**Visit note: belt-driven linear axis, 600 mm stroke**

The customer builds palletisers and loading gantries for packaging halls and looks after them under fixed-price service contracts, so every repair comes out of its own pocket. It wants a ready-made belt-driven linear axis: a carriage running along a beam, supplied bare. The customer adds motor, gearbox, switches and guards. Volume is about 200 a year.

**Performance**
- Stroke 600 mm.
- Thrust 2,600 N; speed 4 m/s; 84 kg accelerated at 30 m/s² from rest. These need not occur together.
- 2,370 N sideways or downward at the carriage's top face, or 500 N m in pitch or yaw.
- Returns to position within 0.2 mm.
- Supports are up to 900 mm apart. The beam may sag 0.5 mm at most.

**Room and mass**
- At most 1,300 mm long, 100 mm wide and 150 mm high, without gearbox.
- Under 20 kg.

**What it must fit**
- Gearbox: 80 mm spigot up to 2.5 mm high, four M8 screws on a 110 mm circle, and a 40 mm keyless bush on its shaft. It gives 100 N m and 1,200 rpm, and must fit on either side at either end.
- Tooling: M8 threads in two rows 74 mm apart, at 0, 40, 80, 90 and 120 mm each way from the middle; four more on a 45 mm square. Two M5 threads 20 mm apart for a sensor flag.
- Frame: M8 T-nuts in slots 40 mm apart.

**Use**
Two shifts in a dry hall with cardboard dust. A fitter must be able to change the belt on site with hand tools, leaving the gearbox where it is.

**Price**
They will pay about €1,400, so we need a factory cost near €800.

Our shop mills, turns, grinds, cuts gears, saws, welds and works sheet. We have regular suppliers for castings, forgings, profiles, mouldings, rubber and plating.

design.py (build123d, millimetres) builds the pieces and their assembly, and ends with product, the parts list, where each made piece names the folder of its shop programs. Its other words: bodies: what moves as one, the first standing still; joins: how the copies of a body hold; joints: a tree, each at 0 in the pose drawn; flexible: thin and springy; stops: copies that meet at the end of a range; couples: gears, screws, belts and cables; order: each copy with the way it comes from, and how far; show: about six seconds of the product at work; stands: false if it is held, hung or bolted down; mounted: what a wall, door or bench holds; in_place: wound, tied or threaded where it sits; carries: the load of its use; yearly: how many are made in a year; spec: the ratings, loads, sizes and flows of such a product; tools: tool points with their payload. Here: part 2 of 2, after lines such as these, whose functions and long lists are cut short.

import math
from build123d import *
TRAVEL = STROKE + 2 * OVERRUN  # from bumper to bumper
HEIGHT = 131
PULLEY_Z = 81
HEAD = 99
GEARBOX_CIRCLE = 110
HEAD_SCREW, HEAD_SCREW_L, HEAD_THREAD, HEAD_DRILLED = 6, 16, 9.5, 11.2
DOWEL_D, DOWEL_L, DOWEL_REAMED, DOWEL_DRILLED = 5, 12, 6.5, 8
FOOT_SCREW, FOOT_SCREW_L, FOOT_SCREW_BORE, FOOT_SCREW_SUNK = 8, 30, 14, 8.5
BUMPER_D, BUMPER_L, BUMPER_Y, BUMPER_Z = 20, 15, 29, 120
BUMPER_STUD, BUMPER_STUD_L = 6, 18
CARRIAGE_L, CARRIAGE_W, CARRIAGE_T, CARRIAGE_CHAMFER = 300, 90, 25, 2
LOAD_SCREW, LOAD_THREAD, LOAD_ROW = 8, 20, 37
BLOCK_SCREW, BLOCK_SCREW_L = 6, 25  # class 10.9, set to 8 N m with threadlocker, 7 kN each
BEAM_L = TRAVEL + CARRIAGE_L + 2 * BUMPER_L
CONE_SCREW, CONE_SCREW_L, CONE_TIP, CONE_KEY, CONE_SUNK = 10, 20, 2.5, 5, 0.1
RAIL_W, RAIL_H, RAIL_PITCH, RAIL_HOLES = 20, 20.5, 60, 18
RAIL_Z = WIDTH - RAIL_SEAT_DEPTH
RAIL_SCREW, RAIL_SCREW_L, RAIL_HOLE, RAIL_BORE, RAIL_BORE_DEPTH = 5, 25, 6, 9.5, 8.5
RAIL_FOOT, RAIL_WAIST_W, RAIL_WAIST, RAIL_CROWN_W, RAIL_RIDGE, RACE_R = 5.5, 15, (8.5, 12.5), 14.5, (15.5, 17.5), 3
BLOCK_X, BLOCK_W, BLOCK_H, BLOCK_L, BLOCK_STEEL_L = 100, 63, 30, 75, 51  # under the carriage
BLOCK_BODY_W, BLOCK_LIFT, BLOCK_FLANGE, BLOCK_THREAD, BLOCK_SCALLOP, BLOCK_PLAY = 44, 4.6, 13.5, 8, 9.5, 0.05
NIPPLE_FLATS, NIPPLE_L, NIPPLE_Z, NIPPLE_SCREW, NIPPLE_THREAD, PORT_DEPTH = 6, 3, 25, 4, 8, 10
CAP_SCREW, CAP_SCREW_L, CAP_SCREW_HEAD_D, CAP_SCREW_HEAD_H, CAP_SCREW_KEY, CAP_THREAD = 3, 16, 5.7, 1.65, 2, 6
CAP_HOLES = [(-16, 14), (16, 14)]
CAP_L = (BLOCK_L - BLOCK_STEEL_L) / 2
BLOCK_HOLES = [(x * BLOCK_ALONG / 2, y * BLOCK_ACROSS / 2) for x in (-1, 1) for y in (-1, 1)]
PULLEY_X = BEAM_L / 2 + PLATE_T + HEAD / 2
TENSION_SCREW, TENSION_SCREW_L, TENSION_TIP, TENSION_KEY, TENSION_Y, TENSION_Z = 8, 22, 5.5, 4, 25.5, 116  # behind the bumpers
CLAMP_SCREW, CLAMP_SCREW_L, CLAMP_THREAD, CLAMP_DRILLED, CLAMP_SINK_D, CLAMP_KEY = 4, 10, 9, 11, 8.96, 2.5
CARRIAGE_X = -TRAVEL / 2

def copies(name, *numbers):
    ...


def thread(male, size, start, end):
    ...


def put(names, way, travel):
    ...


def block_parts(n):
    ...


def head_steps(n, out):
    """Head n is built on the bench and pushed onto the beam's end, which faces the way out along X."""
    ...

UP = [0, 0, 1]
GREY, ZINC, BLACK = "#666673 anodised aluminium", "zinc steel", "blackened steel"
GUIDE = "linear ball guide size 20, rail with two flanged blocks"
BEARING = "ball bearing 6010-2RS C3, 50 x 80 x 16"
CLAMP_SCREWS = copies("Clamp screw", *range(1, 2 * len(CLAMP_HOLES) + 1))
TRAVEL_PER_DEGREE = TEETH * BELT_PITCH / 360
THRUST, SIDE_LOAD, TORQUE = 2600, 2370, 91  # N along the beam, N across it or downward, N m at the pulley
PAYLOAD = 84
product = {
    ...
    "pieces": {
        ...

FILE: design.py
        "Clamp plate": {"folder": "clamp_plate", "material": "mild steel S235", "finish": ZINC},
        "Rail": {"bought": GUIDE, "material": "bearing steel 100Cr6", "finish": "steel"},
        "Guide block": {"bought": GUIDE, "material": "bearing steel 100Cr6", "finish": "steel",
                        "threads": [thread(False, BLOCK_SCREW, (x, y, BLOCK_H), (x, y, BLOCK_H - BLOCK_THREAD)) for x, y in BLOCK_HOLES]
                        + [thread(False, CAP_SCREW, (end * BLOCK_STEEL_L / 2, y, z), (end * (BLOCK_STEEL_L / 2 - CAP_THREAD), y, z))
                           for end in (-1, 1) for y, z in CAP_HOLES]},
        "Block end cap": {"bought": GUIDE, "material": "acetal (POM)", "finish": "black plastic",
                          "threads": [thread(False, NIPPLE_SCREW, (CAP_L, 0, NIPPLE_Z), (CAP_L - PORT_DEPTH, 0, NIPPLE_Z))]},
        "End cap screw": {"bought": GUIDE, "material": "bolt steel 23MnB4", "finish": BLACK, "threads": [thread(True, CAP_SCREW, (0, 0, 0), (0, 0, -CAP_SCREW_L))]},
        "Grease nipple": {"bought": GUIDE, "material": "mild steel S235", "finish": ZINC, "threads": [thread(True, NIPPLE_SCREW, (0, 0, 0), (0, 0, -NIPPLE_THREAD))]},
        "Bearing inner ring": {"bought": BEARING, "material": "bearing steel 100Cr6", "finish": "chrome"},
        "Bearing outer ring": {"bought": BEARING, "material": "bearing steel 100Cr6", "finish": "steel"},
        "Bearing balls": {"bought": BEARING, "material": "bearing steel 100Cr6", "finish": "steel"},
        "Bearing seal": {"bought": BEARING, "material": "rubber NBR", "finish": "black rubber"},
        "Circlip": {"bought": "circlip DIN 472 80 x 2.5", "material": "spring steel", "finish": BLACK, "flexible": True},
        "Belt": {"bought": "timing belt 32 AT10, open-ended, polyurethane with reinforced high-flex steel cords for 7,200 N, rated for a 22-tooth pulley",
                 "material": "TPU", "finish": "#1f3558 plastic", "grams": 486},
        "Bumper": {"bought": "rubber buffer 20 x 15 with M6 x 18 stud", "material": "rubber NR", "finish": "black rubber", "grams": 12,
                   "threads": [thread(True, BUMPER_STUD, (0, 0, 0), (0, 0, -BUMPER_STUD_L))]},
        "Rail screw": {"bought": f"ISO4762 M{RAIL_SCREW}x{RAIL_SCREW_L}", "finish": BLACK},
        "Head screw": {"bought": f"ISO4762 M{HEAD_SCREW}x{HEAD_SCREW_L}", "finish": ZINC},
        "Foot screw": {"bought": f"ISO4762 M{FOOT_SCREW}x{FOOT_SCREW_L}", "finish": ZINC},
        "Block screw": {"bought": f"low-head socket screw DIN 6912 M{BLOCK_SCREW} x {BLOCK_SCREW_L}, class 10.9", "material": "bolt steel 23MnB4", "finish": BLACK,
                        "threads": [thread(True, BLOCK_SCREW, (0, 0, 0), (0, 0, -BLOCK_SCREW_L))]},
        "Clamp screw": {"bought": f"ISO10642 M{CLAMP_SCREW}x{CLAMP_SCREW_L}"},
        "Tension screw": {"bought": f"ISO4026 M{TENSION_SCREW}x{TENSION_SCREW_L}", "finish": BLACK},
        "Slot washer": {"bought": f"small washer ISO 7092 for M{BLOCK_SCREW}, 300 HV", "material": "steel C45", "finish": BLACK},
        "Cone screw": {"bought": f"cone-point set screw ISO 4027 M{CONE_SCREW} x {CONE_SCREW_L}", "material": "alloy steel 42CrMo4", "finish": ZINC,
                       "threads": [thread(True, CONE_SCREW, (0, 0, 0), (0, 0, (CONE_SCREW - CONE_TIP) / 2 - CONE_SCREW_L))]},
        "Dowel": {"bought": f"ISO2338 {DOWEL_D}x{DOWEL_L}"},
    },
    "bodies": {
        "frame": ["Beam-1"],
        "carriage": ["Carriage plate-1", *block_parts(1), *block_parts(2),
                     *[name for piece in ("Block screw", "Slot washer") for name in copies(piece, *range(1, 9))],
                     *[name for piece in ("Belt anchor", "Clamp plate") for name in copies(piece, 1, 2)],
                     *CLAMP_SCREWS, *copies("Tension screw", 1, 2, 3, 4)],
        "drive pulley": ["Pulley-1", *copies("Pulley flange", 1, 2), *copies("Bearing inner ring", 1, 2)],
        "return pulley": ["Pulley-2", *copies("Pulley flange", 3, 4), *copies("Bearing inner ring", 3, 4)],
    },
    "joins": [*[[f"Bearing inner ring-{n}", f"Pulley-{(n + 1) // 2}", "press"] for n in range(1, 5)],
              *[[f"Bearing outer ring-{n}", f"Head-{(n + 1) // 2}", "press"] for n in range(1, 5)],
              *[[f"Circlip-{n}", f"Head-{(n + 1) // 2}", "snap"] for n in range(1, 5)],
              *[[f"Dowel-{n}", f"Head-{(n + 1) // 2}", "press"] for n in range(1, 5)]],
    "joints": [
        {"name": "travel", "type": "slide", "on": "frame", "moves": "carriage", "at": [CARRIAGE_X, 0, RAIL_Z + RAIL_RIDGE[0]], "axis": [1, 0, 0], "range": [0, TRAVEL]},
        {"name": "drive pulley", "type": "hinge", "on": "frame", "moves": "drive pulley", "at": [-PULLEY_X, 0, PULLEY_Z], "axis": [0, 1, 0],
         "range": [0, TRAVEL / TRAVEL_PER_DEGREE]},
        {"name": "return pulley", "type": "hinge", "on": "frame", "moves": "return pulley", "at": [PULLEY_X, 0, PULLEY_Z], "axis": [0, 1, 0]},
    ],
    "stops": [{"joint": "travel", "at": 0, "between": ["Carriage plate-1", "Bumper-1"]},
              {"joint": "travel", "at": TRAVEL, "between": ["Carriage plate-1", "Bumper-3"]}],
    "couples": [{"follows": "travel", "drive": "drive pulley", "ratio": TRAVEL_PER_DEGREE, "between": ["Belt anchor-1", "Pulley-1"], "belt": "Belt-1"},
                {"follows": "return pulley", "drive": "travel", "ratio": 1 / TRAVEL_PER_DEGREE, "between": ["Pulley-2", "Belt anchor-2"], "belt": "Belt-1"}],
    "order": [
        {"put": ["Beam-1"]},
        put(["Nut strip-1"], [1, 0, 0], BEAM_L), put(["Rail-1"], UP, 10), put(copies("Rail screw", *range(1, RAIL_HOLES + 1)), UP, 40),
        put(block_parts(2), [-1, 0, 0], CARRIAGE_L + BUMPER_L), put(block_parts(1), [-1, 0, 0], CARRIAGE_L / 2),
        *head_steps(1, -1), *head_steps(2, 1),
        put(copies("Belt anchor", 1, 2), UP, 30),
        # The belt's end is fed in by turning a pulley, slides along the tunnel's floor, and comes up round the other pulley
        {"put": ["Belt-1"], "in_place": "threaded"},
        put(copies("Clamp plate", 1, 2), UP, 20), put(CLAMP_SCREWS, UP, 20),
        # With the belt slack each anchor stands 2.0 further out, and the plate goes on with the first two tension screws backed off
        {"group": "carriage plate", "steps": [{"put": ["Carriage plate-1"]}, put(copies("Tension screw", 1, 2), [-1, 0, 0], 25)]},
        put(["@carriage plate"], UP, 30),
        # Tensioning, clear of the bumpers: these two, then the first two, are driven in evenly, with threadlocker, to the pretension
        put(copies("Tension screw", 3, 4), [1, 0, 0], 25),
        put(copies("Slot washer", *range(1, 9)), UP, 10), put(copies("Block screw", *range(1, 9)), UP, 35),
    ],
    "show": [{"move": {"drive pulley": share * TRAVEL / TRAVEL_PER_DEGREE}, "seconds": seconds}
             for share, seconds in ((1, 1.6), (0.35, 1.2), (0.7, 0.9), (0, 1.4))],
    "tools": [{"on": "Carriage plate-1", "at": [CARRIAGE_X, 0, HEIGHT], "payload_kg": PAYLOAD}],
    "carries": [{"on": ["Carriage plate-1"], "newtons": SIDE_LOAD}],
    "stands": False,
    "mounted": ["Beam-1"],
    "spec": {"size": [2 * PULLEY_X + HEAD, CARRIAGE_W, HEIGHT], "grams": 18400,
             "mates": [[name, f"PCD {GEARBOX_CIRCLE}"] for name in copies("Head", 1, 2)] + [["Carriage plate-1", f"M{LOAD_SCREW}"]],
             "work": [{"drive": "drive pulley", "by": "motor", "out": "travel", "travel": TRAVEL, "newtons": THRUST}],
             "loads": [{"on": "Carriage plate-1", "newtons": SIDE_LOAD, "way": [0, 1, 0], "at": [CARRIAGE_X, 0, HEIGHT]},
                       {"joint": "travel", "newtons": THRUST}, {"joint": "drive pulley", "newton_metres": TORQUE}]},
}
